We staff reception desks in offices, clinics and hotels. We want a white wheeled reception robot, with a head, two gesturing arms and an upright touch screen, that greets visitors and leads them to a room.

1. Volume is 600 a year. It is a middle-priced product.
2. At most 600 mm wide, 750 mm deep and 1,750 mm high, and at most 70 kg.
3. It drives at 0.7 m/s on hard indoor floors, crosses 10 mm mats and climbs 1:12 ramps. On a level floor it stops from full speed within 300 mm.
4. It works a 10 hour shift from a 24 V supply, and recharges within 10 hours while switched on.
5. It reverses onto our existing dock. The dock's two sprung contacts stand 62 and 94 mm above the floor and give 8 A at 29 V. The robot may arrive 25 mm off to either side. The dock's infrared beacon is 149 mm up.
6. It carries our 23.8 inch touch monitor upright before the chest: 314 by 534 mm, 3.6 kg, VESA 100 mount.
7. Each arm lifts at least 80 degrees forward and bends at least 80 degrees at the elbow, with 0.2 kg in the hand. A visitor's sideways tug of 50 N at the palm does no damage.
8. The head turns at least 50 degrees and nods at least 12 degrees, each way.
9. It notices people, table tops and downward steps ahead of it.
10. A stop control on its back works wherever it is struck. Only staff can restart the robot.
11. Without power it stays put on the ramp, yet one person can tow it away.
12. A push of one fifth of its weight at shoulder height, from any direction, does not overturn it.
13. One person changes the battery from behind with hand tools.
14. No cable is in sight.

The designer's answer:

## What the floor asks of the wheels

I plan for 60 kg, or 589 N. A 1:12 ramp pulls back with 589 × 0.083 = 49 N, which is 1.7 N m on each of two 140 mm wheels. Stopping at 1.4 m/s² takes 84 N. These are small torques, so a hub motor rated at 5 N m drives each wheel without gearing. Its spring-applied brake of 3.2 N m holds 2 × 3.2 / 0.07 = 91 N with the power off.

Grip is harder. Five castors surround the drive wheels. At a ramp's foot the front castors, touching 226 mm ahead of the axle, stand 19 mm up, while the rear one, 206 mm behind, is still on the floor. Fixed drive wheels would then hang 19 × 206 / 432 = 9 mm in the air. Each wheel therefore sits on a swing arm, pivoted 100 mm ahead of the axle, with 15 mm of droop.

The spring has 2.2 mm wire, a 20 mm outside diameter and ten active coils. It gives 4.2 N/mm × 28 mm = 118 N. Through the arm that is 118 × 1.28 + 35 N of wheel weight = 186 N on each tyre, or 63% of the robot. On a slippery floor (friction 0.4) the tyres brake with 2 × 0.4 × 186 / 1.28 = 116 N. A much stiffer spring would unload the rear castors at every full stop.

On a level floor a rubber buffer stands 2 mm clear of its stop screw, so the spring alone sets the load. When the robot is pushed sideways the buffer lands, and the wide-set wheel props it.

## Main choices

| Question | Chosen | Rejected, and why |
|---|---|---|
| Wheel mounting | sprung swing arms | fixed to the plate: 9 mm of air at a ramp's foot |
| What carries the load | inner metal frame with hung covers | load-bearing shells: screen, arms and neck would load plastic seams, and nothing could be tried before closing |
| Covers | injection moulded | thermoformed: every boss, screw well and lip would be added afterwards |
| Shoulder drive | motor beside the axis, with a belt | motor on the axis: blocks the hidden way for the elbow's lead |
| Nod axis | through the ball's centre | at the neck: the head's skin would swing toward collar and torso |

## A frame from floor to shoulders

A 6 mm steel plate carries wheels, castors and battery. Four 25 mm square tubes rise from it to a waist plate at 835 mm. Two folded aluminium pans form the spine above, and a 4 mm steel beam on top carries both shoulders and the neck. The monitor hangs on a VESA plate between two steel fins from the spine, leaning back 8 degrees.

## Arms and head with hidden leads

Shoulders and neck share one joint: a 20 mm shaft with a 12 mm bore, in two 6804 bearings. Holding an arm level takes about 9.81 × (1.0 × 0.10 + 0.4 × 0.30 + 0.2 × 0.39) = 2.9 N m, with estimated arm masses. The 3 N m gearmotor gives about 5.7 N m through its 2:1 belt.

An elbow needs about 0.8 N m, a quarter of its servo's 3 N m stall torque. A double-row 3804 bearing takes the side loads, and two pins pass only torque from the servo. The same joint tilts the head. The neck's 36:54 gears keep its bore free.

The 50 N tug sizes the arm links. Clear of the shaft's flange and the elbow's bearing carrier, which back the link, the weakest section is beside the 16 mm lead hole in the upper link: 50 × 260 mm / (24 × 5² / 6) = 130 MPa. 5 mm S355 holds that with a factor of 2.7.

A spherical visor on the yoke, 3 mm inside the head shell, closes the neck opening at every tilt.

## A stop pad guided against jamming

The pad is 84 mm wide, and its upper corners reach 50 mm from the switch's axis. On a bare switch, a push there could bind. Its 19.9 mm stem therefore runs in an acetal guide with 38 mm of engagement. It would jam only above a friction of 38 / (2 × 50) = 0.38, about twice that of acetal on aluminium.

The switch latches after 3 mm. One contact tells the driver to slow the wheels. The other cuts drive power half a second later, and the brakes close. Only a key switch behind the screen restores the drives.

## Pieces and how they are made

| Family | Material | Process and what it asks |
|---|---|---|
| Skirt, hatch, torso, waist | ABS V0, 4 to 2.5 mm | moulded front and rear; draft, lips at the seams |
| Head, arms, hands, screen case | ABS, 3 to 2.5 mm | moulded; screws of head and arms in deep wells |
| Windows | acrylic (face), PC V0 (skirt) | moulded, flush, bonded |
| Dock hood, neck visor, lead cover | PA12 | powder printed; awkward small shapes |
| Base plate, posts, brackets | S235 | laser, fold or saw |
| Beam, arm links, pan stop | S355 | laser; beam and links folded |
| Spine, shelves, waist plate, head bracket | aluminium 5052 | laser; folded except the waist plate |
| Swing arms, housings, hubs | aluminium 6061 | milled or turned, with related bores in one set-up |
| Joint shafts, neck pinion | 11SMnPb30 | turned; the pinion is then hobbed |
| Dock contacts | phosphor bronze | laser, tapped |

Motors, servos, bearings, castors, battery, computers and sensors are bought.

## Seeing, power and leads

A lidar looks out 190 mm up and three sonars 290 mm up. One depth camera looks down and one up, to catch table tops. Two floor sensors look 390 mm beyond the front castors, more than the stopping distance. In reverse and close to obstacles the robot creeps at 0.15 m/s. A rubber safety edge cushions only that creep; at 0.7 m/s people's safety rests on the sensors, and a risk assessment must settle before release whether they suffice.

The 24 V, 40 Ah pack sits on the base plate behind a 30 A fuse. Leads climb beside the posts, pass grommets in the waist plate and enter arms and head through the hollow shafts.

## Building it and changing the battery

The chassis comes first, then shelves, spine and the finished shoulder assembly. The front skirt brings the main switch and the reset key, so the stop circuit is tried before the rear skirt closes. Waist, torso, head and screen follow.

For a battery change, one key opens the hatch. The lock's tab comes off with two screws and the strap with two more. The 8.6 kg pack then lifts 182 mm and comes out over the sill.

## Check against the brief

The model that follows doesn't have two changes named below yet: the wider base and the larger pack. They hold up its release.

| Need | Verdict |
|---|---|
| 1 Volume, cost | not shown: tools for 31 different moulded pieces must be quoted and spread over 600 a year, and the bought units priced |
| 2 Size, mass | met: about 540 × 660 × 1,550 mm; 60 kg estimated, which leaves 10 kg for the wider base and larger pack, to be weighed |
| 3 Speed, ramp | met: 573°/s at the wheel is 0.7 m/s; 1.7 of 5 N m |
| 3 Mats | droop suffices, 15 mm against 10 mm; climbing the edge to be tested |
| 3 Stop | met: 0.7²/2.8 + 0.7 × 0.1 s = 245 mm |
| 4 Shift | 960 Wh / 10 h = 96 W against 90 W; to be tested when new, missed when aged |
| 4 Recharge | met: 37.5 Ah at the 5 A left for the pack = 7.5 h |
| 5 Dock | strips at 62 and 94 mm, clear for 29 mm each side: at 25 mm off that suits contacts up to 8 mm wide, and the buyer has yet to give their width; homing on the beacon to be tested |
| 6 Monitor | met: 340 × 554 mm inside the case for 314 × 534 mm, on the 100 mm VESA screws |
| 7 Arms | met: 90° at both joints |
| 7 Tug | to be tested: the links hold, at 130 of 355 MPa, but the hand's inserts are unproven |
| 8 Head | met: 60° and 15° |
| 9 Sensing | to be tested |
| 10 Stop pad | the guide passes by the friction sum; the pad's 0.6 mm gap to the back shell must still be worked out with all tolerances, and widened if the pad can rub; restart by key |
| 11 Parking, towing | parking met: 91 N against 49 N; a T-handle lifts both brakes, but the pull it needs is unknown and must be measured while towing, on the ramp too |
| 12 Push | **missed** |
| 13 Battery | met: a key, four screws and five plugs (the pack's four and the hatch fan's), and the pack clears the sill by 6 mm; the longer pack's way out is still to be tried |
| 14 Cables | met: the monitor's short lead crosses between the two fins, where it would be seen from above or below; a cover on the screen plate encloses it to within 2 mm of the chest |

The push is the main weakness. A fifth of the weight, 118 N at 1,168 mm, needs 118 × 1,168 / 589 = 234 mm from the centre of gravity to every tipping edge. Straight back there are only about 193 mm. Toward a rear corner, with the lean on the springs counted, I estimate 67 N, or 11% of the weight. I have kept the skirt slim; the unused width and depth are the first place to win stability. That corner lacks 234 × (118 − 67) / 118 = 101 mm, and the brief leaves only 30 mm on each side and 90 mm in depth. Plate, wheels, castors and skirt must move out into squarer corners, and the shoulders come down if that falls short, until every edge holds a fifth of the weight, lean included. The corners have to be worked out and push-tested; it costs weight.

Other trade-offs:
- The pack has only 6% in hand when new. To last the shift at 80% of its capacity it needs 37.5 / 0.8 = 47 Ah, so it must become a 50 Ah pack, about 2 kg heavier, in a tray that grows toward the front, since posts and shelf leave no room beside or above it. Aged, that pack has 50 × 0.8 = 40 Ah, only 7% in hand on an estimated draw, which must first be measured over a shift.
- At a ramp's crest the wheels can rise only 1.3 mm before the buffers land, so the robot rocks over them. This stays open: it has to be driven over a 1:12 crest, and held to the creep there if it lurches.
- Stopping downhill on a slippery ramp needs 133 N against 116 N of grip, so it takes longer there: 0.7² / (2 × 67 / 60) + 0.07 = 0.29 m, still within the floor sensors' 390 mm.
- The lidar, docking and corner windows are moulded in V0 polycarbonate, since plain acrylic or polycarbonate would breach the V0 skirt; how well the sensors see through it has to be tested.

design.py (build123d, millimetres) builds the pieces and their assembly, and ends with product, the parts list, where each made piece names the folder of its shop programs. Its other words: bodies: what moves as one, the first standing still; joins: how the copies of a body hold; joints: a tree, each at 0 in the pose drawn; holds_by: the pair that keeps a setting, or hand, or load; flexible: thin and springy; stops: copies that meet at the end of a range; couples: gears, screws, belts and cables; rolls: how it runs on the floor; springs: their two ends; cables: drawn only; order: each copy with the way it comes from, and how far; show: about six seconds of the product at work; along: threaded on before the wire is fixed; yearly: how many are made in a year; spec: the ratings, loads, sizes and flows of such a product; drives: what moves each axis; tools: tool points with their payload. Part 1 of 5:

FILE: design.py
import math
from bisect import bisect
from collections import defaultdict, namedtuple
from contextlib import contextmanager
from functools import cache
from itertools import accumulate, pairwise

from build123d import *


# The robot faces +y, and its right hand is at +x.
SIDES = (-1, 1)
UP, DOWN, AHEAD, BEHIND, RIGHT, LEFT = (0, 0, 1), (0, 0, -1), (0, 1, 0), (0, -1, 0), (1, 0, 0), (-1, 0, 0)

# ---------------------------------------------------------------- sizes of the skin

# Rows are (z, half width, least y, greatest y, fullness toward -y, fullness toward +y).
# A body parts along y = parting + lean * z; closed says which of its ends has a wall.
Form = namedtuple("Form", "rows closed parting lean", defaults=(0, 0))
WIDE, REAR, FRONT = 1, 2, 3

SKIRT = Form((
    (32, 263, -280, 342, 2.25, 2.5), (75, 269, -284, 343, 2.25, 2.4), (140, 262, -274, 333, 2.2, 2.25),
    (235, 240, -243, 299, 2.15, 2.05), (355, 206, -207, 234, 2.15, 2.1), (470, 176, -175, 180, 2.2, 2.2),
    (570, 158, -152, 152, 2.3, 2.3), (690, 151, -136, 136, 2.3, 2.3), (780, 147, -125, 125, 2.3, 2.3),
    (835, 141, -115, 115, 2.25, 2.25), (865, 133, -105, 105, 2.2, 2.2), (883, 124, -95, 95, 2.1, 2.1)), (False, True))
WAIST = Form((
    (883.3, 123, -94, 94, 2.1, 2.1), (900, 114, -89, 89, 2.1, 2.1), (913, 101, -81, 81, 2.2, 2.2),
    (922, 94, -78, 78, 2.2, 2.2), (937, 99, -83, 83, 2.2, 2.2), (975, 115, -100, 100, 2.2, 2.2),
    (1008, 129, -110, 110, 2.2, 2.2)), (False, False))
TORSO = Form((
    (925, 100, -84, 84, 2.2, 2.2), (975, 119, -104, 104, 2.2, 2.2), (1027, 141, -120, 120, 2.2, 2.2),
    (1080, 162, -129, 127, 2.2, 2.2), (1125, 180, -130, 127, 2.2, 2.2), (1168, 187, -123, 120, 2.2, 2.2),
    (1205, 183, -109, 106, 2.2, 2.2), (1230, 170, -95, 92, 2.2, 2.2), (1254, 143, -78, 75, 2.2, 2.2),
    (1274, 108, -64, 62, 2.2, 2.2), (1290, 84, -54, 53, 2.2, 2.2), (1299, 62, -47, 47, 2.2, 2.2)), (False, True))
HEAD = Form(tuple((x, r, -r, r, 2, 2) for x, r in (  # rows along the ear axis
    (-122, 47), (-91, 83), (-66, 104), (-38, 119), (0, 124), (38, 119), (66, 104), (91, 83), (122, 47))), (False, False))
UPPER_ARM = Form((  # about the shoulder axis, y outward
    (-228, 6, 31, 41, 2.2, 2.2), (-223, 17, 22, 49, 2.4, 2.3), (-209, 29, 14, 55, 2.6, 2.3), (-195, 32, 11, 60, 2.6, 2.3),
    (-160, 33, 7, 66, 2.6, 2.2), (-103, 40, 3, 67, 2.5, 2.2), (-72, 45, 1, 65, 2.5, 2.2), (-43, 50, -11, 62, 2.4, 2.2),
    (0, 51, -22, 54, 2.3, 2.2), (35, 41, -19, 41, 2.2, 2.2), (54, 23, -10, 24, 2.2, 2.2), (61, 7, -2, 10, 2.2, 2.2)), (True, True), 11, -0.11)
FOREARM = Form((  # about the elbow axis, y outward
    (-162, 33, 17, 72, 2.5, 2.5), (-125, 35, 15, 77, 2.4, 2.4), (-80, 36, 15, 81, 2.3, 2.3), (-40, 34, 16, 83, 2.3, 2.3),
    (0, 33, 18, 83, 2.3, 2.4), (20, 31, 22, 81, 2.3, 2.4), (35, 26, 27, 76, 2.3, 2.3), (48, 17, 33, 66, 2.2, 2.2),
    (56, 6, 39, 52, 2.2, 2.2)), (False, True), 45)

SKIRT_WALL, WALL, THIN_WALL = 4, 3, 2.5
SHELL_DRAFT, DRAFT = 1.5, 0.7  # degrees
SLOPE = math.tan(math.radians(DRAFT))
SHUT_OFF = 6  # so many times the draft, 4 degrees, on edges along which cavity and core shut on each other
PANE_GAP, PANE_GATE, LIDAR_GATE, DEPTH_GATE, CORNER_GATE = 0.25, 2.5, 8, 6, 1  # gap round a pane, and the widths of the panes' gates
GATE_RELIEF = 0.8  # room over a pane's upper edge for what is left of its gate
LIP, SEAM, BOND = 2, 0.6, 0.1  # height of the rims' lips, gap round a cover, glue line
WAIST_LIPS, TORSO_LIPS = [(935, 1000)], [(1030, 1095), (1238, 1286)]
HEAD_LIPS, UPPER_ARM_LIPS, FOREARM_LIPS = [(-105, -50), (50, 105)], [(-205, -15)], [(-155, -90)]
CLEAR = {3: 3.4, 4: 4.5, 5: 5.5, 6: 6.6, 8: 9}  # clearance holes by thread
PITCH = {3: 0.5, 4: 0.7, 5: 0.8, 6: 1, 8: 1.25, 12: 1.75}
WELL, WELL_FLOOR = {3: 6.5, 4: 8}, 2.5
INSERT_LENGTH = {3: 5, 4: 6}
FOAM, FOAM_SQUEEZED = 2, 1.4  # gaskets of speakers and microphones
SEAM_ZS, SEAM_Y, TONGUE = (78, 215, 400, 600, 780), 9, (20, 17, 3)  # screws along the skirt's seams; their tongues' width, reach and thickness
SKIRT_LIPS = [(low + 14, high - 14) for low, high in pairwise((*SEAM_ZS, 874))]  # between the tongues
TAB_PLAY = 2  # each way in the skirt's top slots, for shrinkage and warmth

HEAD_Z, SHOULDER_Z, ARM_X, ELBOW_DROP = 1426, 1168, 176, 196
TILT_Z = HEAD_Z  # the ball nods about its own centre, so that its gaps to collar and torso never close
SHOULDER_RANGE, ELBOW_RANGE, PAN_RANGE, TILT_RANGE = (-20, 90), (0, 90), 60, 15
POSE = {-1: (0, 0), 1: (5, 11)}  # shoulder and elbow of each arm, forward from hanging

HEAD_SCREWS = [(s * 78, t * 81) for s in SIDES for t in SIDES]
EAR_X, EAR_SADDLE_R, EAR_HOLE = 116, 175, 60
EAR_ROWS = ((96, 77, 58.5), (108, 69, 57), (117, 61, 55), (122.5, 54, 52), (125.5, 47, 47))
EAR_ROOM_ROWS = ((95, 74.5, 56), (108, 66, 54.5), (117, 57.5, 52.3), (123, 48, 46.5))
EAR_CAP_D, EAR_CAP_SEAT, EAR_CAP_HIGH, EAR_HOOK = 86, 124.7, 12, 8
EAR_CATCH = EAR_X - WALL - 0.1
NECK_SLOT, COLLAR_D, COLLAR_HIGH, COLLAR_PILOT = (63, 106, 8), 80, 39.5, (44.2, 47.2, 2.5)
VISOR_R, VISOR_WALL, VISOR, VISOR_LUG, VISOR_APRON, VISOR_SCREWS = 118, 2, (76, 160), (26, 2.5), 6, [(s * 7, -100) for s in SIDES]
FACE = (160, 118, 55)  # width, height and corner of the face window
EYES, EYE_D, LENS_Z, MICROPHONE_Z = [(s * 32, 7) for s in SIDES], 42, 45, 66
MICROPHONES, MICROPHONE, MICROPHONE_Y, SOUND_HOLE = (-15, -5, 5, 15), (6, 7), 95, 2.5
FACE_BOSSES, FACE_Y = [(s * 34, z) for s in SIDES for z in (-34, 46)], 75

TORSO_X = ARM_X - 2
BACK_SCREWS = [(s * x, z) for s in SIDES for x, z in ((124, 1248), (149, 1099))]
SHIELD_EDGE = ((0, 938), (45, 946), (85, 968), (122, 1003), (152, 1040))
SHIELD_LAND = ((-5, 1020), (20, 1015), (45, 997), (60, 980), (70, 967), (80, 945))  # (y, z) at which the wall ends in a land 1 wide, not in a feather edge
PAD_CORNERS, PAD_R, PAD_PROUD, PAD_EDGE, PAD_BEVEL = ((-34, 1093), (0, 1033), (34, 1093)), 8, 4, 3, (3.5, 2)
PAD_RIM_Y, PAD_SOCKET_Y, PAD_RIB_Y, STOP_Z, STOP_STROKE = -104, -108, -116, 1068, 3
PLUNGER_D, PLUNGER_END, PLUNGER_STUD, STEM_D, STEM_SPIGOT = 16, 10, (6, 9), 19.9, (16, 10)
PAD_GUIDE, PAD_GUIDE_FLANGE, PAD_GUIDE_SCREWS = (36, 50), (58, 4), [(s * 24, 0) for s in SIDES]
CHEST_SCREWS = [(s * 20, z) for s in SIDES for z in (1028, 1200)]
WAIST_SCREWS, SKIRT_TOP_SCREWS = [(s * 30, 980) for s in SIDES], [(s * 30, 894) for s in SIDES]

UPPER_ARM_SCREWS, ELBOW_SCREWS = [(s * 13, -100) for s in SIDES], [(s * 19, -ELBOW_DROP) for s in SIDES]
FOREARM_SCREWS = [(s * 10, z) for s in SIDES for z in (-62, -125)]
TOP_ARM_SCREWS = [(0, 31)]  # from the outer side, since the torso covers the inner
ELBOW_RIM, ELBOW_CONE, ELBOW_GAP, CUFF_DROP, ELBOW_COVER_D = 53, (43, 49), 2, 36, 48
WRIST_Z, PALM, PALM_Y = -162.6, (69, 57, 32), 44.5
FINGERS = (  # x, y, reach below the wrist, width and thickness at the root; the last is the thumb
    (-22, 56, 58, 13, 19), (-7.5, 59, 67, 13, 21), (7.5, 59, 70, 13, 21), (22, 56, 65, 13, 19), (4, 26, 57, 20, 17))
HAND_SCREWS, HAND_SEAT = (35, 47), -158

HATCH_HALF, HATCH_Z, HATCH_R = 128, (240, 690), 118
HATCH_LEDGE, HATCH_SILL, HATCH_TABS, SPRUE_Z, SPRUE_HOLE = 10, 284, (-45, 45), 276, 10
HATCH_HOOK, LEDGE_END = (23, 9), Plane((0, -70, HATCH_Z[1] - 25), z_dir=(0, SHUT_OFF * SLOPE, 1))
GRILLE_Z, GRILLE_D, LOCK_Z, LOCK_D, LOCK_Y = 359, 68, 298, 18, -219
GRILLE_HOLE, GRILLE_RINGS = 3.6, ((0, 1), (7, 6), (12.2, 14), (17.2, 21), (22.1, 27), (27, 33))
FAN_SCREWS, FAN_Y, FAN_DUCT = [(s * 25, GRILLE_Z + t * 25) for s in SIDES for t in SIDES], -186, (59.5, 66)  # 60 mm fan
VENTS, VENT_Z, VENT = range(-54, 55, 9), 812, (4, 34)  # the warm air's way out, behind the screen
SILL_SCREWS, UPRIGHT_Y = [(s * 30, 261) for s in SIDES], -200
BROW_Z, BROW, BROW_R, BROW_Y = 145, (178, 36), 290, -283
SLOT_Z, SLOT = 149, (164, 12)
BLOCK_Z, BLOCK, BLOCK_Y, BLOCK_DEEP, BLOCK_BEVEL = 85, (158, 72), -286, 24, 6
STRIP, STRIP_ZS, STRIP_SCREWS, JACK_AT, JACK_D = (72, 14, 1.5), (62, 94), (-32, 32), (-56, 81), 18
CAP_TAB, CAP_TURN = (15, 7), 160  # the tab of the socket's dust cap
CORNER_X, CORNER_Z, CORNER = 180, 50, (34, 12)
LIDAR_Y, LIDAR_Z, LIDAR_SLOT = 255, 190, (424, 30)
EDGE_Z, EDGE, EDGE_FROM_Y = 55, (30, 25), 180  # the safety edge leads the skirt's nose by its whole depth
SONARS, SONAR_Z, SONAR_D = ((-110, 212), (0, 250), (110, 212)), 290, 18  # x, and y of the socket's mouth
SPEAKERS, SPEAKER_Z, SPEAKER_Y, SPEAKER_HOLES = (-42, 42), 470, 148, ((-22, -22), (22, 22))
SPEAKER_DUCT, SPEAKER_HOLE, SPEAKER_RINGS = (44, 49), 4.5, ((0, 1), (6.2, 6), (12.4, 12), (18.6, 18))
# One depth camera looks down and one up, each at (y, z): together they see from the floor to above the head
DOWN_CAMERA, UP_CAMERA, DEPTH_SCREWS, DEPTH_TILT = (122, 610), (184, 400), (-54, 54), 30
# Windows and the openings behind them are (z, width, height)
DEPTH_WINDOW, DEPTH_OPENING, LOWER_WINDOW = (566, 232, 100), (592, 86, 38), (411, 96, 40)
# Two floor sensors look ahead and outward, at spots 390 before the front castors and 50 outside the tyres
FLOOR_SENSOR_AT, FLOOR_BEND, FLOOR_SPLAY, FLOOR_OPENING_X, FLOOR_OPENING = (74, 114, 592), 50, 21, 94, (540, 32, 36)
FLOOR_BRACKET, FLOOR_SEAT = (28, 6, 14, 20), 13  # width, flange above and below its screws, leg; the sensor's place on the leg
# Main switch, reset key and brake release stand behind the screen, in IEC 60947-5-1 panel holes
PANEL_SWITCHES = {"Main switch": (0, 124.5, 760), "Reset button": (0, 129.5, 718), "Release housing": (-48, 117.5, 760)}
SWITCH_PANEL, SWITCH_HOLE = 3.5, 22.3
NOSE_SCREWS, NOSE_Y = (-115, 115), 277

SCREEN, SCREEN_R, SCREEN_AT, SCREEN_TILT = (346, 560, 25), 16, (0, 204, 992), 8
PANEL, DISPLAY = (314, 534), (297, 526)  # 23.8 inch panel, upright
SCREEN_SCREWS = [(s * x, z) for s in SIDES for x, z in ((146, 272), (163, 0), (163, -250))]
VESA = [(s * 50, t * 50) for s in SIDES for t in SIDES]  # VESA 100
SCREEN_LEAD_Z, BEZEL_T = 76, 4
LEAD_COVER, LEAD_COVER_GAP, LEAD_COVER_SCREWS = (88, 34, 10), 2, [(s * 51, SCREEN_LEAD_Z) for s in SIDES]  # width, height and corner; gap to the chest


SHEET, THIN_SHEET, BEAM_T, LINK_T = 3, 2, 4, 5
LINK_BEND = 7.5  # inside radius of the square bends in 5 mm sheet; all others have one thickness
CLINCH_HOLE, STANDOFF_D = {3: 4.2, 4: 5.4, 5: 6.4}, 4.2
DOWEL, DOWEL_FIT = (4, 10), 0.02  # a dowel is so much tight in one hole, and free in the other
DOWEL_SLOT = 1  # the second dowel of a pair has so much more room along the line between them

# Chassis
PLATE_Z, PLATE_T = 100, 6
DECK = PLATE_Z + PLATE_T
PLATE_EDGE = ((110, -255), (205, -182), (258, -52), (258, 52), (231, 155), (165, 272), (78, 324))  # its corners back the skirt against a kick
WHEEL_D, WHEEL_W, WHEEL_X, AXLE_D, AXLE_FLAT, BRAKE, WHEEL_ROOM = 140, 45, 225, 16, 7, (71, 21), 3
LEVER_PIVOT, LEVER, LEVER_ARM, RELEASE_STROKE = (30, 0, 27), (40, 8, 4), 35, 10  # each brake's hand-release lever, and the pull of its cable
LEVER_SWING = round(math.degrees(math.asin(RELEASE_STROKE / LEVER_ARM)), 1)
AXLE_Z = WHEEL_D / 2
SWING_X, SWING, PIVOT_Y, SPRING_Y, SWING_ENDS = 161, (30, 30), 100, -28, (-62, 114)
PIN_D, BUSH_D, BUSH_FLANGE, FORK = 10, 12, 1, (38.6, 56, 45)
PIVOT_SCREWS, PIVOT_DOWELS = [(s * 7, t * 11) for s in SIDES for t in SIDES], [(0, s * 21) for s in SIDES]
SPRING_D, SPRING_WIRE, SPRING_COILS, SPRING_FREE, SPRING_POCKET = 20, 2.2, 10, 67, (25, 24)
SPRING_FITTED = PLATE_Z - AXLE_Z - SWING[1] / 2 + SPRING_POCKET[1]
GUIDE_HOLE, GUIDE_HOLE_Y, GUIDE_WASHER = 12, SPRING_Y - 1.5, (6.4, 18, 1.6)
# On a level floor each buffer stands clear of its stop screw and the spring alone loads the tyre; under a push it lands, and the wheel props the robot.
BUFFER_Y, BUFFER, BUFFER_GAP, STOP_HEAD = -52, (16, 4), 2, (13, 5.3)
SWING_RISE = round(math.degrees(math.asin(BUFFER_GAP / (PIVOT_Y - BUFFER_Y + STOP_HEAD[0] / 2))), 2)
SWING_RANGE = (-SWING_RISE, 8.6)  # 15 mm of droop; the foot of a 1:12 ramp takes 9
CASTORS = [*((s * x, y) for s in SIDES for x, y in ((168, -126), (115, 246))), (0, -186)]  # as far out as they can swivel in the skirt
CASTOR_D, CASTOR_TRAIL, CASTOR_PLATE, CASTOR_HOLES = 75, 20, 4, [(s * 24, t * 24) for s in SIDES for t in SIDES]
ANGLE_FOOT, ANGLE_HOLE, SENSOR_SCREWS = [(s * 8, 17) for s in SIDES], 22, [(s * 8, 0) for s in SIDES]
RANGER_HIGH, TAIL_SENSOR_HIGH = PLATE_Z - CORNER_Z, SLOT_Z - DECK
BLOCK_SCREWS, BLOCK_SEAT_Y, RANGER_AT, RANGER_TURN, TAIL_SENSOR_AT = (-25, 25), -255, (165, -210), 38, (60, -247)
CLIFF_SENSORS = {"front": (62, 312), "side": (228, -84), "rear": (112, -234)}  # these look straight down, for turning, creeping and reversing
EARTH_AT, EARTH_WASHER = (142, 0), (5.3, 10, 0.6)  # the chassis bond, on a land that is masked from the powder
BATTERY, TRAY_SCREWS = (156, 260, 160), [(s * 95, t * 11) for s in SIDES for t in SIDES]
BATTERY_PAD, PAD_SQUEEZED, BATTERY_PLAY = (140, 40, 6), 4, 1
STRAP_Y, STRAP_RISE, STRAP_SCREWS = -80, 38, [(s * 93, 0) for s in SIDES]
TRAY_EAR_Y, TRAY_EAR, TRAY_HIGH = -90, (136, 64), THIN_SHEET + BATTERY[2] + PAD_SQUEEZED - STRAP_RISE
LIDAR_STAND, LIDAR_FEET, LIDAR_SCREWS = (72, 45), [(s * 50, 0) for s in SIDES], [(s * 20, t * 20) for s in SIDES for t in SIDES]
UPRIGHT_FEET = [(s * 45, UPRIGHT_Y + 18) for s in SIDES]
REAR_WAY, WHEEL_WAY, NOSE_WAY = (94, -205), (98, 142), (0, 302)
PLATE_WAYS = [*((s * x, y) for x, y in (REAR_WAY, WHEEL_WAY) for s in SIDES), NOSE_WAY]
WAY_D, MIDDLE_WAY_D, SMALL_WAY_D = 26, SWITCH_HOLE, 16  # holes for grommets

# Frame
POSTS, POST, POST_WALL, PLUG_T, PLUG_SUNK = [(s * 95, t * 40) for s in SIDES for t in SIDES], 25, 1.5, 8, 3
WAIST_Z, WAIST_T, WAIST_WAYS = 835, PLATE_T, [(s * 22, 0) for s in SIDES]
SHELF_ZS, SHELF_LONGS, SHELF_RIM = (520, 660), (260, 228), 26  # the battery lifts out under the lower one
SHELF_HALF, SHELF_BOLT = POSTS[-1][0] - POST / 2, 16
SPINE_HALF, SPINE_Y, SPINE_RIM, SPINE_SCREWS = 60, 52, 23, [(s * 35, 36.5) for s in SIDES]
BEAM_Z, BEAM_X, BEAM_HALF, BEAM_FOOT = 1225, 128, 50, 1044
SPINE_Z = WAIST_Z + WAIST_T
FIN_X, FIN_Z, FIN_HIGH, FIN_END, FIN_FOOT_X, FIN_BOLT_Y, FIN_PITCH = 72, 1110, 100, 174, 40, 164, 70

# The hollow joint of both shoulders and the neck, z outward from the beam's face
BEARING = (20, 32, 7)  # 6804
BEARING_ZS, CLIP_T, GROOVE_W = (1, 30), 1.2, 1.3  # grooves to DIN 471 and DIN 472, for spiral rings: lugs would meet
HOUSING_D, HOUSING_LONG, HOUSING_FLANGE, HOUSING_PILOT, HOUSING_LIP, HOUSING_GROOVE = 44, 40, (64, 6), (40, 2.5), 29, 33.7
HOUSING_SCREWS, COLLAR_SCREWS = [(s * 19, t * 19) for s in SIDES for t in SIDES], [(0, s * 19) for s in SIDES]
SHAFT_END, SHAFT_FACE, SHAFT_BORE, SHAFT_NECK, SHAFT_FLANGE, SHAFT_PILOT, SHAFT_GROOVE = -31, 72, 12, 23, (46, 6), (18, 2.5), 19
SHAFT_TAIL, KEY, KEY_Z, KEY_FLOOR, KEY_ROOF = 19.96, (4, 22), -17, 7.5, 11.8  # key DIN 6885 A, and its seats from the axis
FLANGE_R = 18  # four M4 on a 36 mm circle
FLANGE_SCREWS = [(s * FLANGE_R / math.sqrt(2), t * FLANGE_R / math.sqrt(2)) for s in SIDES for t in SIDES]

# Shoulder drive: HTD 5M belt, 2 to 1
BELT_PITCH, BELT_WIDE, BELT_BACK, BELT_CENTRES, PULLEY_TEETH, MOTOR_TEETH = 5, 15, 1.7, 63.7, 32, 16
PULLEY_D, MOTOR_PULLEY_D = (round(teeth * BELT_PITCH / math.pi - 1.14, 1) for teeth in (PULLEY_TEETH, MOTOR_TEETH))
TOOTH_GAP, PULLEY_WIDE, PULLEY_LONG, HUB_D = (3.2, 2.2), 18, 26, 34
STOP_R, STOP_PIN, PIN_TIGHT, STOP_SWEEP, MAGNET = 16.5, (6, 24, 16), 0.03, 68, (10, 3)
HOME_TURN = 59  # from the key: the magnet covers its sensor from the rear stop to 4 degrees ahead of hanging
MAGNET_SEATS = {s: (STOP_R * math.cos(math.radians(HOME_TURN)), s * STOP_R * math.sin(math.radians(HOME_TURN))) for s in SIDES}  # one for each arm
BRIDGE, BRIDGE_SCREWS = (63, 50), [(s * 43, t * 10) for s in SIDES for t in SIDES]
MOTOR_X, MOTOR_D, MOTOR_LONG, MOTOR_PILOT, MOTOR_SHAFT = 91, 36, 88, 18, 8
MOTOR_SCREWS, MOUNT_SCREWS = [(s * 10, t * 10) for s in SIDES for t in SIDES], [(s * 14, -113) for s in SIDES]

# Servo joint of both elbows and the neck tilt, z outward from the servo's face
SERVO, SERVO_PILOT, SERVO_PILOT_HIGH, SERVO_SCREWS, HORN_Z = (24, 45, 28), 22, 2.5, [(s * 7, 28) for s in SIDES], 6
HORN_SCREWS, DRIVE_PINS, DRIVE_PIN, DRIVE_PIN_Z = [(s * 5, t * 5) for s in SIDES for t in SIDES], [(s * 6.5, 0) for s in SIDES], (3, 10), 2
WIDE_BEARING, SEAT_Z = 10, 8.5  # width of the double-row 3804, whose diameters are those of the 6804
CARRIER_D, CARRIER_TOP, CARRIER_SPIGOT, CARRIER_SCREWS = 49, 21.2, 26, [(s * 15, t * 15) for s in SIDES for t in SIDES]
ELBOW_STOP_R, ELBOW_STOP_GROOVE = 20.5, (5, 4)
HUB_FACE, HUB_PILOT, CARRIER_THREAD, HUB_THREAD = 22, (4, 2), 6.5, 10
LINK_Y = BEAM_X + SHAFT_FACE - ARM_X
SERVO_Y, JOGGLE_Z, LINK_WIDE, FORE_LINK_WIDE = 46, -120, 40, 32
FORE_LINK_Y, FORE_JOGGLE_ZS, HUB_Y = 63, (-52, -27), SERVO_Y + HUB_FACE

# Neck
MODULE, GEAR_TEETH, PINION_TEETH, GEAR_WIDE, GEAR_LONG, PINION_LONG, BACKLASH = 1, 54, 36, 8, 21, 12, 0.1
PAN_SERVO_X, BEAM_WAY_X, YOKE_X, CHEEK_WIDE = MODULE * (GEAR_TEETH + PINION_TEETH) / 2, 99, 24, 36
PAN_PIN, PAN_PINS = (5, 12), [(0, s * 20) for s in SIDES]
PAN_STOP_X, PAN_STOP_BAR, PAN_STOP_TONGUE = -38, (16, 54), (24, 12)
PAN_STOP_SCREWS = [(PAN_STOP_X, s * 19) for s in SIDES]

# Boards and bought units: their sizes, places and holes
BOARD_T, BOARD_R, BOARD_INSET, BOARD_HOLE = 1.6, 3, 5, 3.2
POWER_BOARD, JOINT_BOARD, BASE_BOARD, EYE_BOARD = (140, 110), (100, 90), (110, 90), (110, 48)
POWER_BOARD_AT, JOINT_BOARD_Z, BASE_BOARD_Z = (0, -73), 1140, 163
RECEIVER_PITCH, RECEIVER_Y = 12, SLOT_Z - BASE_BOARD_Z
HOOD_HIGH, HOOD_DEEP, HOOD_WALL, HOOD_FLARE, HOOD_SCREWS = 16, 30, 1.5, 35, [(s * 28, 0) for s in SIDES]
EYE_HOLES = [(s * 8, t * 19) for s in SIDES for t in SIDES]
CAMERA_HOLES, MICROPHONE_HOLES = [(s * 14, 0) for s in SIDES], [(s * 24, 0) for s in SIDES]
Unit = namedtuple("Unit", "size at ears")  # a case, its place on a shelf, and the holes in its 2 mm foot
WHEEL_DRIVER = Unit((118, 72, 32), (0, 80), [(s * 65, t * 25) for s in SIDES for t in SIDES])
CONTACTOR = Unit((36, 34, 45), (-52, 11), [(0, s * 23) for s in SIDES])
FUSE_HOLDER = Unit((22, 34, 30), (121, TRAY_EAR_Y), [(0, s * 23) for s in SIDES])  # the main and the charge fuse stand on the battery tray's ears
CHARGE_FUSE, LOGIC_FUSE, JOINT_FUSE = (FUSE_HOLDER._replace(at=at) for at in ((-FUSE_HOLDER.at[0], TRAY_EAR_Y), (-8, 11), (34, 11)))
MINUS_BLOCK = Unit((22, 34, 22), (62, 11), FUSE_HOLDER.ears)
MINUS_WAYS, WAY_DEEP = {"pack": (5, -11), "driver": (-5, 11), "power": (-5, -11), "joint": (-5, 0), "bond": (5, 0), "spare": (5, 11)}, 10
NAVIGATOR = Unit((112, 100, 42), (0, -62), [(s * 62, t * 25) for s in SIDES for t in SIDES])
SCREEN_COMPUTER = Unit((112, 84, 28), (0, 68), [(s * 62, t * 28) for s in SIDES for t in SIDES])
UNIT_FOOT = 2
STANDOFF, HEAD_STANDOFF, SADDLE, SADDLE_Z = 10, 16, (25, 12, 25), 450
POWER_PLUGS = {"supply": (-46, 44), "coil": (-20, 46), "navigator": (2, 44), "screen": (22, 44), "stop": (44, 46), "reset": (59, 30), "run": (63, 18),
               "charger": (-42, -45), "fan": (-21, -46), "pack": (0, -45), "dock": (21, -45), "base": (42, -46), "sense": (58, -34), "guard": (-34, 24), "joint": (-63, -27)}
JOINT_PLUGS = {"supply": (-10, -36), "link": (12, -38), "left motor": (-35, -20), "right motor": (35, -20), "left home": (-38, 11), "right home": (38, 11),
               "left elbow": (-38, 26), "right elbow": (38, 26), "pan": (22, 38), "tilt": (-22, 38), "eyes": (0, 38), "logic": (36, -29)}
BASE_PLUGS = {"left sonar": (-36, 38), "middle sonar": (-20, 38), "right sonar": (-4, 38), "pack": (11, 38), "link": (24, 38), "supply": (37, 38),
              "left front cliff": (-46, 27), "right front cliff": (46, 27), "edge": (-47, 16), "sense": (44, 16), "left tail": (-46, 5), "right tail": (46, 5),
              "left ranger": (-46, -6), "right ranger": (46, -6), "left rear cliff": (-46, -24), "right rear cliff": (46, -24),
              "left side cliff": (-38, -38), "right side cliff": (38, -38), "left floor": (-25, -38), "right floor": (25, -38), "guard": (22, -29)}
EYE_PLUG = (0, -10)


# ---------------------------------------------------------------- sculpted bodies

@cache
def fair(rows, count=361):
    """Many rows at even steps, on the smooth curve through the given ones."""
    steps = [math.dist(a[:4], b[:4]) for a, b in pairwise(rows)]
    rates = [[(v - u) / h for u, v in zip(a, b)] for (a, b), h in zip(pairwise(rows), steps)]
    slopes = [*rates, rates[-1]]
    for _ in range(20):
        for k, (g, h) in enumerate(pairwise(steps), 1):
            slopes[k] = [(h * (3 * p - a) + g * (3 * q - b)) / (2 * (g + h)) for p, q, a, b in zip(rates[k - 1], rates[k], slopes[k - 1], slopes[k + 1])]
        slopes[0], slopes[-1] = ([(3 * p - a) / 2 for p, a in zip(rates[end], slopes[near])] for end, near in ((0, 1), (-1, -2)))
    run, out = [0, *accumulate(steps)], []
    for s in (i * run[-1] / (count - 1) for i in range(count)):
        k = min(bisect(run, s), len(steps)) - 1
        t, h = (s - run[k]) / steps[k], steps[k]
        out.append(tuple((1 - t) ** 2 * ((1 + 2 * t) * a + t * h * p) + t * t * ((3 - 2 * t) * b + (t - 1) * h * q) for a, b, p, q in zip(rows[k], rows[k + 1], slopes[k], slopes[k + 1])))
    return out


def read(curve, z):
    """The value of a curve of (z, value) at z."""
    k = min(max(bisect(curve, (z,)), 1), len(curve) - 1)
    (z0, v0), (z1, v1) = curve[k - 1], curve[k]
    return v0 + (v1 - v0) * (z - z0) / (z1 - z0)


@cache
def contour(form, column, wall=0):
    """One column of a form as a curve of (z, value), set in square to itself by wall."""
    fine, inward = fair(form.rows), wall * {WIDE: -1, REAR: 1, FRONT: -1}.get(column, 0)
    slants = [math.atan2(b[column] - a[column], b[0] - a[0]) for a, b in zip([fine[0], *fine], [*fine[1:], fine[-1]])]
    return [(r[0] - inward * math.sin(a), r[column] + inward * math.cos(a)) for r, a in zip(fine, slants)]


def arch(z, half, base, crown, n, slope):
    """Half a section: 2 * half wide at y = base, rising to y = crown, and leaning in by slope."""
    high = crown - base
    lean, turns = min(slope * abs(high), 0.6 * half), [k * math.pi / 200 for k in range(201)]
    rise = [0, *(math.sin(t) ** (2 / n) for t in turns[1:-1]), 0]
    fine = [((half - lean * r) * math.copysign(abs(math.cos(t)) ** (2 / n), math.cos(t)), base + high * r) for t, r in zip(turns, rise)]
    run = [0, *accumulate(math.dist(a, b) for a, b in pairwise(fine))]
    across, up = (list(zip(run, values)) for values in zip(*fine))
    points = [(read(across, run[-1] * k / 12), read(up, run[-1] * k / 12), z) for k in range(13)]
    ways = [Vector(-lean, way * high).normalized() * (run[-1] / 12) for way in (1, -1)]
    return Wire([Edge.make_spline(points, ways, parameters=list(range(13)), scale=False), Edge.make_line(points[-1], points[0])])


def parting(form, side=1):
    return Plane((0, form.parting, 0), x_dir=(1, 0, 0), z_dir=(0, side, -side * form.lean))


@cache
def skin(form, side, wall=0):
    """The half of a body toward side (+1 or -1 along y), set in by wall. It runs a little past its parting and its open ends."""
    curves = [contour(form, column, wall) for column in (WIDE, *((REAR, REAR + 2) if side < 0 else (FRONT, FRONT + 2)))]
    heights = [z for z, _ in curves[0][::18]]
    low, high = (form.rows[end][0] + way * (wall if form.closed[end] else -wall / 5) for end, way in ((0, 1), (-1, -1)))
    sections = []
    for t in ((h - heights[0]) / (heights[-1] - heights[0]) for h in heights):
        z = low + t * (high - low)
        half, crown, n = (read(curve, z) for curve in curves)
        base = form.parting + form.lean * z - side * (0.4 + wall / 5)
        section = arch(z, half, base, crown, n, math.tan(math.radians(SHELL_DRAFT)))
        sections.append(section.rotate(Axis((0, base, z), RIGHT), side * DRAFT * (form.closed[0] * (1 - t) ** 3 - form.closed[1] * t ** 3)))
    return Solid.make_loft(sections)


def lips(form, side, wall, spans):
    """The lips along both rims of a +y half, or the rebates for them in a -y half, between the heights of each span."""
    (out, into), high, over = ((wall / 2 + 0.1, wall - 0.1), LIP, 0) if side > 0 else ((wall / 2 - 0.15, wall + 1), LIP + 0.2, 1)
    strips = []
    for z0, z1 in spans:
        heights = [z0 - over + (z1 - z0 + 2 * over) * k / 20 for k in range(21)]
        for hand in SIDES:
            a, b = ([(hand * read(contour(form, WIDE, inset), z), form.parting + form.lean * z + 0.3, z) for z in heights] for inset in (out, into))
            rim = Wire([Edge.make_spline(a), Edge.make_line(a[-1], b[-1]), Edge.make_spline(b[::-1]), Edge.make_line(b[0], a[0])])
            strips.append(Solid.extrude(Face(rim), (0, -high - 0.3, 0)))
    return strips


def beyond(form, side):
    """All that lies on the other side of a half's parting."""
    plane = parting(form, -side)
    return Solid.make_box(4000, 4000, 500, Plane(plane.from_local_coords((-2000, -2000, 0)), plane.x_dir, plane.z_dir))


def slab(x0, x1, y0, y1, z0, z1):
    return Solid.make_box(abs(x1 - x0), abs(y1 - y0), abs(z1 - z0), Plane((min(x0, x1), min(y0, y1), min(z0, z1))))


def peg(x, z, y0, y1, d, draft=0):
    """A round along y, d across at y0. Toward y1 it opens (draft 1) or narrows (draft -1)."""
    at, long = Plane((x, y0, z), x_dir=(0.6, 0, 0.8), z_dir=(0, y1 - y0, 0)), abs(y1 - y0)
    return Solid.make_cone(d / 2, d / 2 + draft * SLOPE * long, long, at) if draft else Solid.make_cylinder(d / 2, long, at)


def prism(outline, y0, y1, draft=0):
    """An outline in (x, z) drawn out along y from y0, with draft as for a peg."""
    face = Plane.XZ.offset(-y0) * outline.face()
    if not draft:
        return Solid.extrude(face, (0, y1 - y0, 0))
    far = face.outer_wire().offset_2d(draft * SLOPE * abs(y1 - y0)).translate((0, y1 - y0, 0))
    return Solid.make_loft([face.outer_wire(), far], ruled=True)


def rounded(x, z, wide, high, r, grow=0):
    with BuildSketch() as outline:
        with Locations((x, z)):
            RectangleRounded(wide + 2 * grow, high + 2 * grow, r + grow)
    return outline.sketch


# Features that the shells share. Some work on the part that is being built, the others return solids.

def eased(room, way, r):
    """A room whose farthest face along way runs into its curved walls with a radius"""
    floor = room.faces().sort_by(Axis((0, 0, 0), way))[-1]
    return room.fillet(r, floor.edges().filter_by(GeomType.LINE, reverse=True))


def hollow(body, form, side, wall, rims=(), flat=None):
    """A half shell with the lips or rebates of its rim. flat: the way to a flat wall, whose inside corner is rounded with half the wall."""
    add(body(side, 0))
    add(eased(body(side, wall), flat, wall / 2) if flat else body(side, wall), mode=Mode.SUBTRACT)
    split(bisect_by=parting(form, side))
    if rims:
        add(rims, mode=Mode.ADD if side > 0 else Mode.SUBTRACT)


def stand(features, body, form, side, wall):
    """Bosses and tabs that grow from the inside of a shell's wall."""
    room = body(side, wall * 0.6).fuse(beyond(form, side))
    add([solid for feature in features for solid in (feature & room).solids()])


def insert_bosses(spots, y, side, size, reach=90):
    """Bosses that end at y in a seat for a heat-set insert, cored down to the wall."""
    far, seat = y + side * reach, y + side * (INSERT_LENGTH[size] + 1)
    return [peg(x, z, y, far, size + 4, 1).cut(peg(x, z, y, seat, size + 1), peg(x, z, seat, far, size + 1, -1)) for x, z in spots]


def pilot_bosses(spots, y, far, d):
    """Bosses that end at y, for thread-forming screws of diameter d."""
    return [peg(x, z, y, far, 2.2 * d, 1).cut(peg(x, z, y, far, round(0.8 * d, 1), -1)) for x, z in spots]


def well_bosses(spots, y, side, size):
    return [peg(x, z, y, y + side * 100, WELL[size] + 3.4, 1) for x, z in spots]


def wells(spots, y, side, size):
    """Screw wells from the outside, down to a floor that lies on y."""
    floor = y + side * WELL_FLOOR
    return [peg(x, z, floor, y + side * 110, WELL[size], 1).fuse(peg(x, z, y, floor, CLEAR[size])) for x, z in spots]


def duct(x, z, y0, y1, bore, outside):
    return peg(x, z, y0, y1, outside, 1).cut(peg(x, z, y0, y1, bore, -1))


def pane(outline, body, side, wall):
    """A cover half a wall thick that lies flush in a shell."""
    add(outline(0))
    add(body(side, 0), mode=Mode.INTERSECT)
    add(body(side, wall / 2), mode=Mode.SUBTRACT)


def pane_seat(outline, body, side, wall, gate=PANE_GATE):
    """The recess for a pane, with a pocket for its gate in the middle of the upper edge."""
    box = outline(0).bounding_box()
    pocket = prism(rounded(box.center().X, box.max.Z, gate + 2.5, 2 * GATE_RELIEF, 0.4), box.min.Y, box.max.Y)
    add(outline(PANE_GAP).fuse(pocket).cut(body(side, wall / 2 + BOND)), mode=Mode.SUBTRACT)


def holes(plane, spots, d, depth=None):
    with Locations(plane), Locations(*spots):
        Hole(d / 2, depth)


# ---------------------------------------------------------------- skirt

@cache
def skirt_body(side, wall):
    if side > 0:
        return skin(SKIRT, side, wall)
    brow = prism(rounded(0, BROW_Z, *BROW, 9, -wall), BROW_Y - 1, BROW_Y + 60, 1)
    return skin(SKIRT, side, wall).fuse(brow & Solid.make_cylinder(BROW_R - wall, 2 * BROW_Z, Plane((0, BROW_Y + BROW_R, 0))))


def hatch_outline(grow):
    low, high = HATCH_Z
    with BuildSketch() as outline:
        with Locations((0, (low + high) / 2)):
            Rectangle(2 * (HATCH_HALF + grow), high - low + 2 * grow)
        fillet(outline.vertices().group_by(Axis.Y)[-1], 12 + grow)
        fillet(outline.vertices().group_by(Axis.Y)[0], HATCH_R + grow)
    return prism(outline.sketch, -30, -300)


def slot_outline(grow):
    return prism(rounded(0, SLOT_Z, *SLOT, 5.5, grow), -255, -300)


def corner_outline(hand):
    return lambda grow: prism(rounded(hand * CORNER_X, CORNER_Z, *CORNER, 5.5, grow), -180, -300)


def grille_outline(grow):
    return peg(0, GRILLE_Z, -170, -250, GRILLE_D + 2 * grow)


def lidar_outline(grow):
    return prism(rounded(0, LIDAR_Z, *LIDAR_SLOT, 13, grow), 120, 350)


def depth_outline(grow):
    return prism(rounded(0, *DEPTH_WINDOW, 12, grow), 80, 190)


def lower_outline(grow):
    return prism(rounded(0, *LOWER_WINDOW, 12, grow), 170, 240)


FLOOR_PLACES = [Pos(s * FLOOR_SENSOR_AT[0], *FLOOR_SENSOR_AT[1:]) * Rot(90, 0, 0) * Rot(0, 0, s * FLOOR_SPLAY) for s in SIDES]
FLOOR_BOSSES = [tuple((place * Pos(spot)).position)[::2] for place in FLOOR_PLACES for spot in SENSOR_SCREWS]


def spine_notch(side):
    return prism(rounded(0, SKIRT.rows[-1][0], 2 * SPINE_HALF + 4, 48, 2), side * SPINE_Y, -side * 5, SHUT_OFF)


def skirt_top(side):
    """The notch for the spine, and the slotted tab that is screwed to it"""
    add(spine_notch(side), mode=Mode.SUBTRACT)
    add(prism(rounded(0, SKIRT_TOP_SCREWS[0][1] - 2, 84, 24, 1), side * SPINE_Y, side * (SPINE_Y + WELL_FLOOR)))
    add([prism(rounded(x, z, CLEAR[4], CLEAR[4] + 2 * TAB_PLAY, 2.2), 0, side * 60) for x, z in SKIRT_TOP_SCREWS], mode=Mode.SUBTRACT)


def seam_plane(hand, z):
    """The outside of the front skirt at a seam screw, looking outward."""
    def skin_point(y, height):
        half, crown, n = (read(contour(SKIRT, column), height) for column in (WIDE, FRONT, FRONT + 2))
        return Vector(hand * (half - y * math.tan(math.radians(SHELL_DRAFT))) * (1 - (y / crown) ** n) ** (1 / n), y, height)

    along, up = skin_point(SEAM_Y + 1, z) - skin_point(SEAM_Y - 1, z), skin_point(SEAM_Y, z + 1) - skin_point(SEAM_Y, z - 1)
    return Plane(skin_point(SEAM_Y, z), along, along.cross(up) * hand)


SEAM_PLANES = [seam_plane(hand, z) for hand in SIDES for z in SEAM_ZS]
TONGUE_FACE = SKIRT_WALL / 2 + BOND
TONGUE_BACK = TONGUE_FACE + TONGUE[2]


def seam_holes(d):
    return [Solid.make_cylinder(d / 2, TONGUE_BACK + 2, plane.offset(-TONGUE_BACK - 1)) for plane in SEAM_PLANES]


def seam_tongues(side, inset, grow=0):
    """The tongues by which the rear skirt reaches into recesses of the front one, as far as they lie in one half, set in from its skin"""
    (wide, reach, _), tongues = TONGUE, []
    for plane in SEAM_PLANES:
        middle, lean = plane.offset(-TONGUE_BACK + 15).origin, math.degrees(math.atan(plane.z_dir.Z / plane.z_dir.X))
        with BuildSketch(mode=Mode.PRIVATE) as section, Locations((middle.X, middle.Z)):
            RectangleRounded(30, wide + 2 * grow, 1, rotation=lean)
        tongues.append(prism(section.sketch, reach + grow, -90, 1) & skin(SKIRT, side, inset))
    return tongues


@cache
def make_skirt_rear(drilled=True):
    with BuildPart() as shell:
        hollow(skirt_body, SKIRT, -1, SKIRT_WALL, lips(SKIRT, -1, SKIRT_WALL, SKIRT_LIPS), UP)
        add([root.split(parting(SKIRT, -1)) for root in seam_tongues(-1, SKIRT_WALL / 4)])
        add(seam_tongues(1, TONGUE_FACE))
        skirt_top(-1)
        # Ledge and sill on which the hatch lies
        ledge = hatch_outline(3).split(LEDGE_END, Keep.BOTTOM)
        add((ledge & skin(SKIRT, -1, SKIRT_WALL / 2)).cut(skin(SKIRT, -1, SKIRT_WALL + 2.8)))
        add(hatch_outline(SEAM).cut(skin(SKIRT, -1, SKIRT_WALL + 0.2)), mode=Mode.SUBTRACT)
        add(hatch_outline(-HATCH_LEDGE).split(Plane.XY.offset(HATCH_SILL)), mode=Mode.SUBTRACT)
        add([boss & skin(SKIRT, -1, SKIRT_WALL + 1.5) for boss in well_bosses(SILL_SCREWS, UPRIGHT_Y, -1, 4)])
        add(wells(SILL_SCREWS, UPRIGHT_Y, -1, 4), mode=Mode.SUBTRACT)
        if drilled:  # the sprue is drilled out of the sill, and the tongues are drilled for their inserts
            add([peg(0, SPRUE_Z, -200, -260, SPRUE_HOLE), *seam_holes(4)], mode=Mode.SUBTRACT)
        # Docking slot, corner sensor windows, and the opening for the charging block
        for outline, gate in ((slot_outline, PANE_GATE), *((corner_outline(hand), CORNER_GATE) for hand in SIDES)):
            pane_seat(outline, skirt_body, -1, SKIRT_WALL, gate)
            add(outline(-2), mode=Mode.SUBTRACT)
        add(prism(rounded(0, BLOCK_Z, *BLOCK, 5, SEAM + 0.3), -250, -300), mode=Mode.SUBTRACT)
    return shell.part


def switch_wells():
    return [peg(x, z, y, 150, 30, 1).fuse(peg(x, z, y - SWITCH_PANEL, y, SWITCH_HOLE)) for x, y, z in PANEL_SWITCHES.values()]

@cache
def make_skirt_front(drilled=True):
    """The seams' holes and the middle sonar's are drilled after moulding; that one takes the sprue away"""
    with BuildPart() as shell:
        hollow(skirt_body, SKIRT, 1, SKIRT_WALL, lips(SKIRT, 1, SKIRT_WALL, SKIRT_LIPS), UP)
        add(seam_tongues(1, SKIRT_WALL / 2, 1), mode=Mode.SUBTRACT)
        skirt_top(1)
        stand([*insert_bosses([(x, DECK + ANGLE_HOLE) for x in NOSE_SCREWS], NOSE_Y, 1, 4),
               *insert_bosses([(x + u, SPEAKER_Z + v) for x in SPEAKERS for u, v in SPEAKER_HOLES], SPEAKER_Y, 1, 3),
               *(duct(x, SPEAKER_Z, SPEAKER_Y + FOAM_SQUEEZED, SPEAKER_Y + 45, *SPEAKER_DUCT) for x in SPEAKERS),
               *(boss for y, z in (DOWN_CAMERA, UP_CAMERA) for boss in insert_bosses([(x, z) for x in DEPTH_SCREWS], y, 1, 3)),
               *insert_bosses(FLOOR_BOSSES, FLOOR_SENSOR_AT[1], 1, 3),
               *(peg(x, z, y - SWITCH_PANEL, 150, 35, 1) for x, y, z in PANEL_SWITCHES.values()),
               *(duct(x, SONAR_Z, y, y + 50, SONAR_D + 2, SONAR_D + 6.5) for x, y in SONARS)],
              skirt_body, SKIRT, 1, SKIRT_WALL)
        for outline, gate in ((lidar_outline, LIDAR_GATE), (depth_outline, DEPTH_GATE), (lower_outline, PANE_GATE)):
            pane_seat(outline, skirt_body, 1, SKIRT_WALL, gate)
        add([lidar_outline(-3), lower_outline(-3), prism(rounded(0, *DEPTH_OPENING, 9), 110, 170),
             *(prism(rounded(s * FLOOR_OPENING_X, *FLOOR_OPENING, 9), 100, 170) for s in SIDES)], mode=Mode.SUBTRACT)
        add([*switch_wells(), *(peg(x, SONAR_Z, y, y + 60, SONAR_D) for x, y in SONARS if x or drilled),
             *(peg(x + u, SPEAKER_Z + v, 130, 220, SPEAKER_HOLE) for x in SPEAKERS for u, v in rosette(*SPEAKER_RINGS)),
             *(prism(rounded(x, VENT_Z, *VENT, 1.8), 95, 130, 1) for x in VENTS), peg(0, EDGE_Z, 320, 360, 6),
             *(seam_holes(CLEAR[3]) if drilled else ())], mode=Mode.SUBTRACT)
    return shell.part


def rosette(*rings):
    """Points on rings of (radius, count)."""
    return [(r * math.sin(math.tau * k / count), r * math.cos(math.tau * k / count)) for r, count in rings for k in range(count)]


def lock_pocket():
    return peg(0, LOCK_Z, LOCK_Y, LOCK_Y - 20, LOCK_D + 0.6, 1).fuse(peg(0, LOCK_Z, LOCK_Y, LOCK_Y + WALL, 12.4))


def hook_outline(x):
    return prism(rounded(x, HATCH_Z[1] + 2, *HATCH_HOOK, 1), -115, -145, SHUT_OFF)


@cache
def make_hatch():
    top = HATCH_Z[1]
    with BuildPart() as hatch:
        add(hatch_outline(0))
        add(skin(SKIRT, -1, 0), mode=Mode.INTERSECT)
        add(skin(SKIRT, -1, SKIRT_WALL), mode=Mode.SUBTRACT)
        for x in HATCH_TABS:  # hooks behind the skirt's upper edge
            hook = (hook_outline(x) & skin(SKIRT, -1, SKIRT_WALL / 2)).cut(skin(SKIRT, -1, SKIRT_WALL + 2.8))
            add(hook.cut(slab(x - 15, x + 15, -90, -170, top, top + 9).cut(skin(SKIRT, -1, SKIRT_WALL + 0.4))))
        # The fan's frame sits on a duct, so that it draws only through the grille
        bosses = [*pilot_bosses(FAN_SCREWS, FAN_Y, FAN_Y - 40, 3.5), duct(0, GRILLE_Z, FAN_Y, FAN_Y - 40, *FAN_DUCT),
                  peg(0, LOCK_Z, LOCK_Y + WALL, LOCK_Y - 20, LOCK_D + 5, 1)]
        add([boss & skin(SKIRT, -1, SKIRT_WALL * 0.6) for boss in bosses])
        pane_seat(grille_outline, skirt_body, -1, SKIRT_WALL)
        add([grille_outline(-5), lock_pocket()], mode=Mode.SUBTRACT)
    return hatch.part


@cache
def make_grille():
    with BuildPart() as grille:
        pane(grille_outline, skirt_body, -1, SKIRT_WALL)
        add([peg(u, GRILLE_Z + v, -170, -250, GRILLE_HOLE) for u, v in rosette(*GRILLE_RINGS)], mode=Mode.SUBTRACT)
    return grille.part


@cache
def make_slot_window():
    with BuildPart() as window:
        pane(slot_outline, skirt_body, -1, SKIRT_WALL)
    return window.part


@cache
def make_lidar_window():
    with BuildPart() as window:
        pane(lidar_outline, skirt_body, 1, SKIRT_WALL)
        back = window.faces().sort_by(SortBy.AREA)[-2:].sort_by(Axis.Y)[0]
        fillet(back.edges(), SKIRT_WALL / 8)  # blunts the ends, where the skin runs close to the pull
    return window.part


@cache
def make_camera_window():
    with BuildPart() as window:
        pane(depth_outline, skirt_body, 1, SKIRT_WALL)
    return window.part


@cache
def make_lower_window():
    with BuildPart() as window:
        pane(lower_outline, skirt_body, 1, SKIRT_WALL)
    return window.part


@cache
def make_right_sensor_window():
    with BuildPart() as window:
        pane(corner_outline(1), skirt_body, -1, SKIRT_WALL)
    return window.part


@cache
def make_left_sensor_window():
    with BuildPart() as window:
        add(make_right_sensor_window())
        mirror(about=Plane.YZ, mode=Mode.REPLACE)
    return window.part


def block_body(wall):
    bevel = Plane((0, BLOCK_Y, BLOCK_Z + BLOCK[1] / 2 - BLOCK_BEVEL), z_dir=(0, 1, -1)).offset(wall)
    return prism(rounded(0, BLOCK_Z, *BLOCK, 5, -wall), BLOCK_Y + wall, BLOCK_Y + BLOCK_DEEP + wall, 1).split(bevel)


@cache
def make_charging_block():
    with BuildPart() as block:
        add(block_body(0))
        room = block_body(WALL)
        floor = room.faces().filter_by(lambda face: face.normal_at().Y < -0.5)
        add(room.fillet(WALL / 2, floor.edges()), mode=Mode.SUBTRACT)
        add(insert_bosses([(x, PLATE_Z - ANGLE_HOLE) for x in BLOCK_SCREWS], BLOCK_SEAT_Y, -1, 4, BLOCK_SEAT_Y - BLOCK_Y - WALL))
        for z in STRIP_ZS:
            add(prism(rounded(0, z, *STRIP[:2], 1.5, 0.3), BLOCK_Y, BLOCK_Y + 0.5), mode=Mode.SUBTRACT)
            add([peg(x, z, BLOCK_Y, BLOCK_Y + WALL, CLEAR[3]) for x in STRIP_SCREWS], mode=Mode.SUBTRACT)
        add(peg(*JACK_AT, BLOCK_Y, BLOCK_Y + WALL, 12.3), mode=Mode.SUBTRACT)
    return block.part


# ---------------------------------------------------------------- waist and torso

def waist_body(side, wall):
    return skin(WAIST, side, wall)


def waist_half(side):
    with BuildPart() as shell:
        hollow(waist_body, WAIST, side, THIN_WALL, lips(WAIST, side, THIN_WALL, WAIST_LIPS))
        split(bisect_by=Plane.XY.offset(SKIRT.rows[-1][0] + TAB_PLAY))
        stand(well_bosses(WAIST_SCREWS, side * SPINE_Y, side, 4), waist_body, WAIST, side, THIN_WALL)
        add(wells(WAIST_SCREWS, side * SPINE_Y, side, 4), mode=Mode.SUBTRACT)
    return shell.part


@cache
def make_waist_rear():
    return waist_half(-1)


@cache
def make_waist_front():
    return waist_half(1)


@cache
def torso_body(side, wall):
    body = skin(TORSO, side, wall)
    for hand in SIDES:  # the flats that the arms turn on
        body = body.split(Plane((hand * (TORSO_X - wall), 0, 0), z_dir=(-hand, -side * SLOPE, 0)))
    return body


def shield_land(side):
    """All that lies under the land at the torso's lower edge."""
    with BuildSketch(Plane.YZ.offset(-TORSO_X), mode=Mode.PRIVATE) as under:
        with BuildLine():
            land = Spline([(side * y, z) for y, z in SHIELD_LAND])
            Polyline(land @ 1, ((land @ 0).X, (land @ 1).Y), land @ 0)
        make_face()
    return Solid.extrude(under.sketch.face(), (2 * TORSO_X, 0, 0))


def shield_foot(side):
    """The torso's foot, from just above its lower edge, and just under its skin: the mould parts on it."""
    return torso_body(side, WALL / 4).split(Plane((0, 0, SHIELD_LAND[0][1] + 8), z_dir=(0, -side * 0.4, -1)))


def torso_notches():
    """Openings for the neck collar and the shoulder shafts"""
    return [Solid.make_cylinder(COLLAR_D / 2 + 0.5, 50, Plane.XY.offset(TORSO.rows[-1][0] - 10)),
            *(Solid.make_cylinder(SHAFT_NECK / 2 + 2.5, 50, Plane((hand * (TORSO_X - 7), 0, SHOULDER_Z), z_dir=(hand, 0, 0))) for hand in SIDES)]


def torso_half(side):
    hollow(torso_body, TORSO, side, WALL, lips(TORSO, side, WALL, TORSO_LIPS))
    with BuildSketch(mode=Mode.PRIVATE) as under:
        with BuildLine():
            edge = Spline([(-x, z) for x, z in SHIELD_EDGE[:0:-1]] + list(SHIELD_EDGE))
            Polyline(edge @ 1, (SHIELD_EDGE[-1][0], 900), (-SHIELD_EDGE[-1][0], 900), edge @ 0)
        make_face()
    add([prism(under.sketch, -150, 150), *torso_notches()], mode=Mode.SUBTRACT)
    add(shield_land(side), mode=Mode.SUBTRACT)


def pad_outline(grow):
    with BuildSketch() as outline:
        Polygon(*PAD_CORNERS, align=None)
        offset(amount=PAD_R + grow)
    return outline.sketch


@cache
def make_back_shell():
    with BuildPart() as shell:
        torso_half(-1)
        stand(well_bosses(BACK_SCREWS, 0, -1, 4), torso_body, TORSO, -1, WALL)
        add([*wells(BACK_SCREWS, 0, -1, 4), prism(pad_outline(SEAM), -90, -150)], mode=Mode.SUBTRACT)
        back = shell.faces().sort_by(SortBy.AREA)[-1]  # the bevel round the stop pad
        chamfer(back.inner_wires().sort_by(SortBy.LENGTH)[-1].edges(), *PAD_BEVEL, reference=back)
    return shell.part


@cache
def make_chest_shell():
    with BuildPart() as shell:
        torso_half(1)
        stand([*insert_bosses(BACK_SCREWS, 0, 1, 4), *well_bosses(CHEST_SCREWS, SPINE_Y, 1, 4)], torso_body, TORSO, 1, WALL)
        add([*wells(CHEST_SCREWS, SPINE_Y, 1, 4), peg(0, STOP_Z, 100, 150, WAY_D),
             *(prism(rounded(hand * (FIN_X - SHEET / 2), FIN_Z, SHEET + 3, FIN_HIGH + 4, 2), 90, 150) for hand in SIDES)], mode=Mode.SUBTRACT)
    return shell.part


def pad_face(wall):
    return skin(TORSO, -1, wall).translate((0, -PAD_PROUD, 0))


def pad_body(wall):
    return prism(pad_outline(-wall), PAD_RIM_Y + wall, -150, -1) & pad_face(wall)


@cache
def make_stop_pad():
    with BuildPart() as pad:
        add(pad_body(0))
        fillet(pad.faces().sort_by(Axis.Y)[0].edges(), PAD_EDGE)
        # Socket that is bonded onto the stem's spigot, with a rib to each corner
        bore = STEM_SPIGOT[0] + 4 * BOND
        socket = duct(0, STOP_Z, PAD_SOCKET_Y, -150, bore, bore + THIN_WALL)
        room = eased(pad_body(THIN_WALL), BEHIND, THIN_WALL / 2).cut(socket)
        roots = room.edges().filter_by(lambda edge: edge.is_closed and edge.center().Y < PAD_RIB_Y)
        add(room.fillet(THIN_WALL / 3, roots), mode=Mode.SUBTRACT)
        for corner in PAD_CORNERS:
            with BuildSketch(mode=Mode.PRIVATE) as rib:
                SlotCenterPoint(corner, (0, STOP_Z), 1.3)
            add(prism(rib.sketch, PAD_RIB_Y, -150, 1).cut(peg(0, STOP_Z, PAD_SOCKET_Y, -150, bore + 1)) & pad_body(THIN_WALL / 2))
    return pad.part


STEM_END = -PAD_SOCKET_Y - SPINE_Y
STEM_PROFILE = ((0, PLUNGER_END), (STEM_D, PLUNGER_END, 1), (STEM_D, STEM_END), (STEM_SPIGOT[0], STEM_END),
                (STEM_SPIGOT[0], STEM_END + STEM_SPIGOT[1], 0.5), (0, STEM_END + STEM_SPIGOT[1]))
PAD_GUIDE_OUTSIDE = ((PAD_GUIDE_FLANGE[0], 0), PAD_GUIDE_FLANGE, (PAD_GUIDE[0], PAD_GUIDE_FLANGE[1]), (*PAD_GUIDE, 1))
PAD_GUIDE_INSIDE = ((STEM_D + 0.2, PAD_GUIDE[1], 1), (STEM_D + 0.2, 7), (30, 7), (30, 0, 0.5))


@cache
def make_pad_stem():  # z rearward from the spine's face
    with BuildPart() as stem:
        turned(*STEM_PROFILE)
        blind_threads(Plane((0, 0, PLUNGER_END), z_dir=DOWN), [(0, 0)], PLUNGER_STUD[0], PLUNGER_STUD[1] + 2)
    return stem.part


@cache
def make_pad_guide():
    with BuildPart() as guide:
        turned(*PAD_GUIDE_OUTSIDE, *PAD_GUIDE_INSIDE)
        holes(Plane.XY, PAD_GUIDE_SCREWS, CLEAR[4])
    return guide.part


def collar_body(wall):
    return Solid.make_cone(COLLAR_D / 2 - 1 - wall, COLLAR_D / 2 - wall, COLLAR_HIGH, Plane.XY.offset(wall))


@cache
def make_neck_collar():
    with BuildPart() as collar:
        add(collar_body(0))
        add(eased(collar_body(THIN_WALL), DOWN, THIN_WALL / 2), mode=Mode.SUBTRACT)
        with Locations((0, 0, -COLLAR_PILOT[2])):  # centres it on the joint housing
            add(ring(*COLLAR_PILOT))
        holes(Plane.XY, [(0, 0)], SHAFT_NECK + 3)
        holes(Plane.XY, COLLAR_SCREWS, CLEAR[3])
    return collar.part


# ---------------------------------------------------------------- head, about its centre

def saddle(grow):
    """The round of the head's side, on which an ear ring sits; the ear axis is z."""
    return Solid.make_cylinder(EAR_SADDLE_R + grow, 400, Plane((0, -200, EAR_X - EAR_SADDLE_R), x_dir=DOWN, z_dir=AHEAD))


def ear_place(hand):
    return Location(Plane((0, 0, 0), x_dir=AHEAD, z_dir=(hand, 0, 0)))


@cache
def head_body(side, wall):
    body = skin(HEAD, side, wall).rotate(Axis.Y, 90)
    for hand in SIDES:
        body &= ear_place(hand) * saddle(-wall)
    return body


def head_lips(side):
    return [strip.rotate(Axis.Y, 90) for strip in lips(HEAD, side, WALL, HEAD_LIPS)]
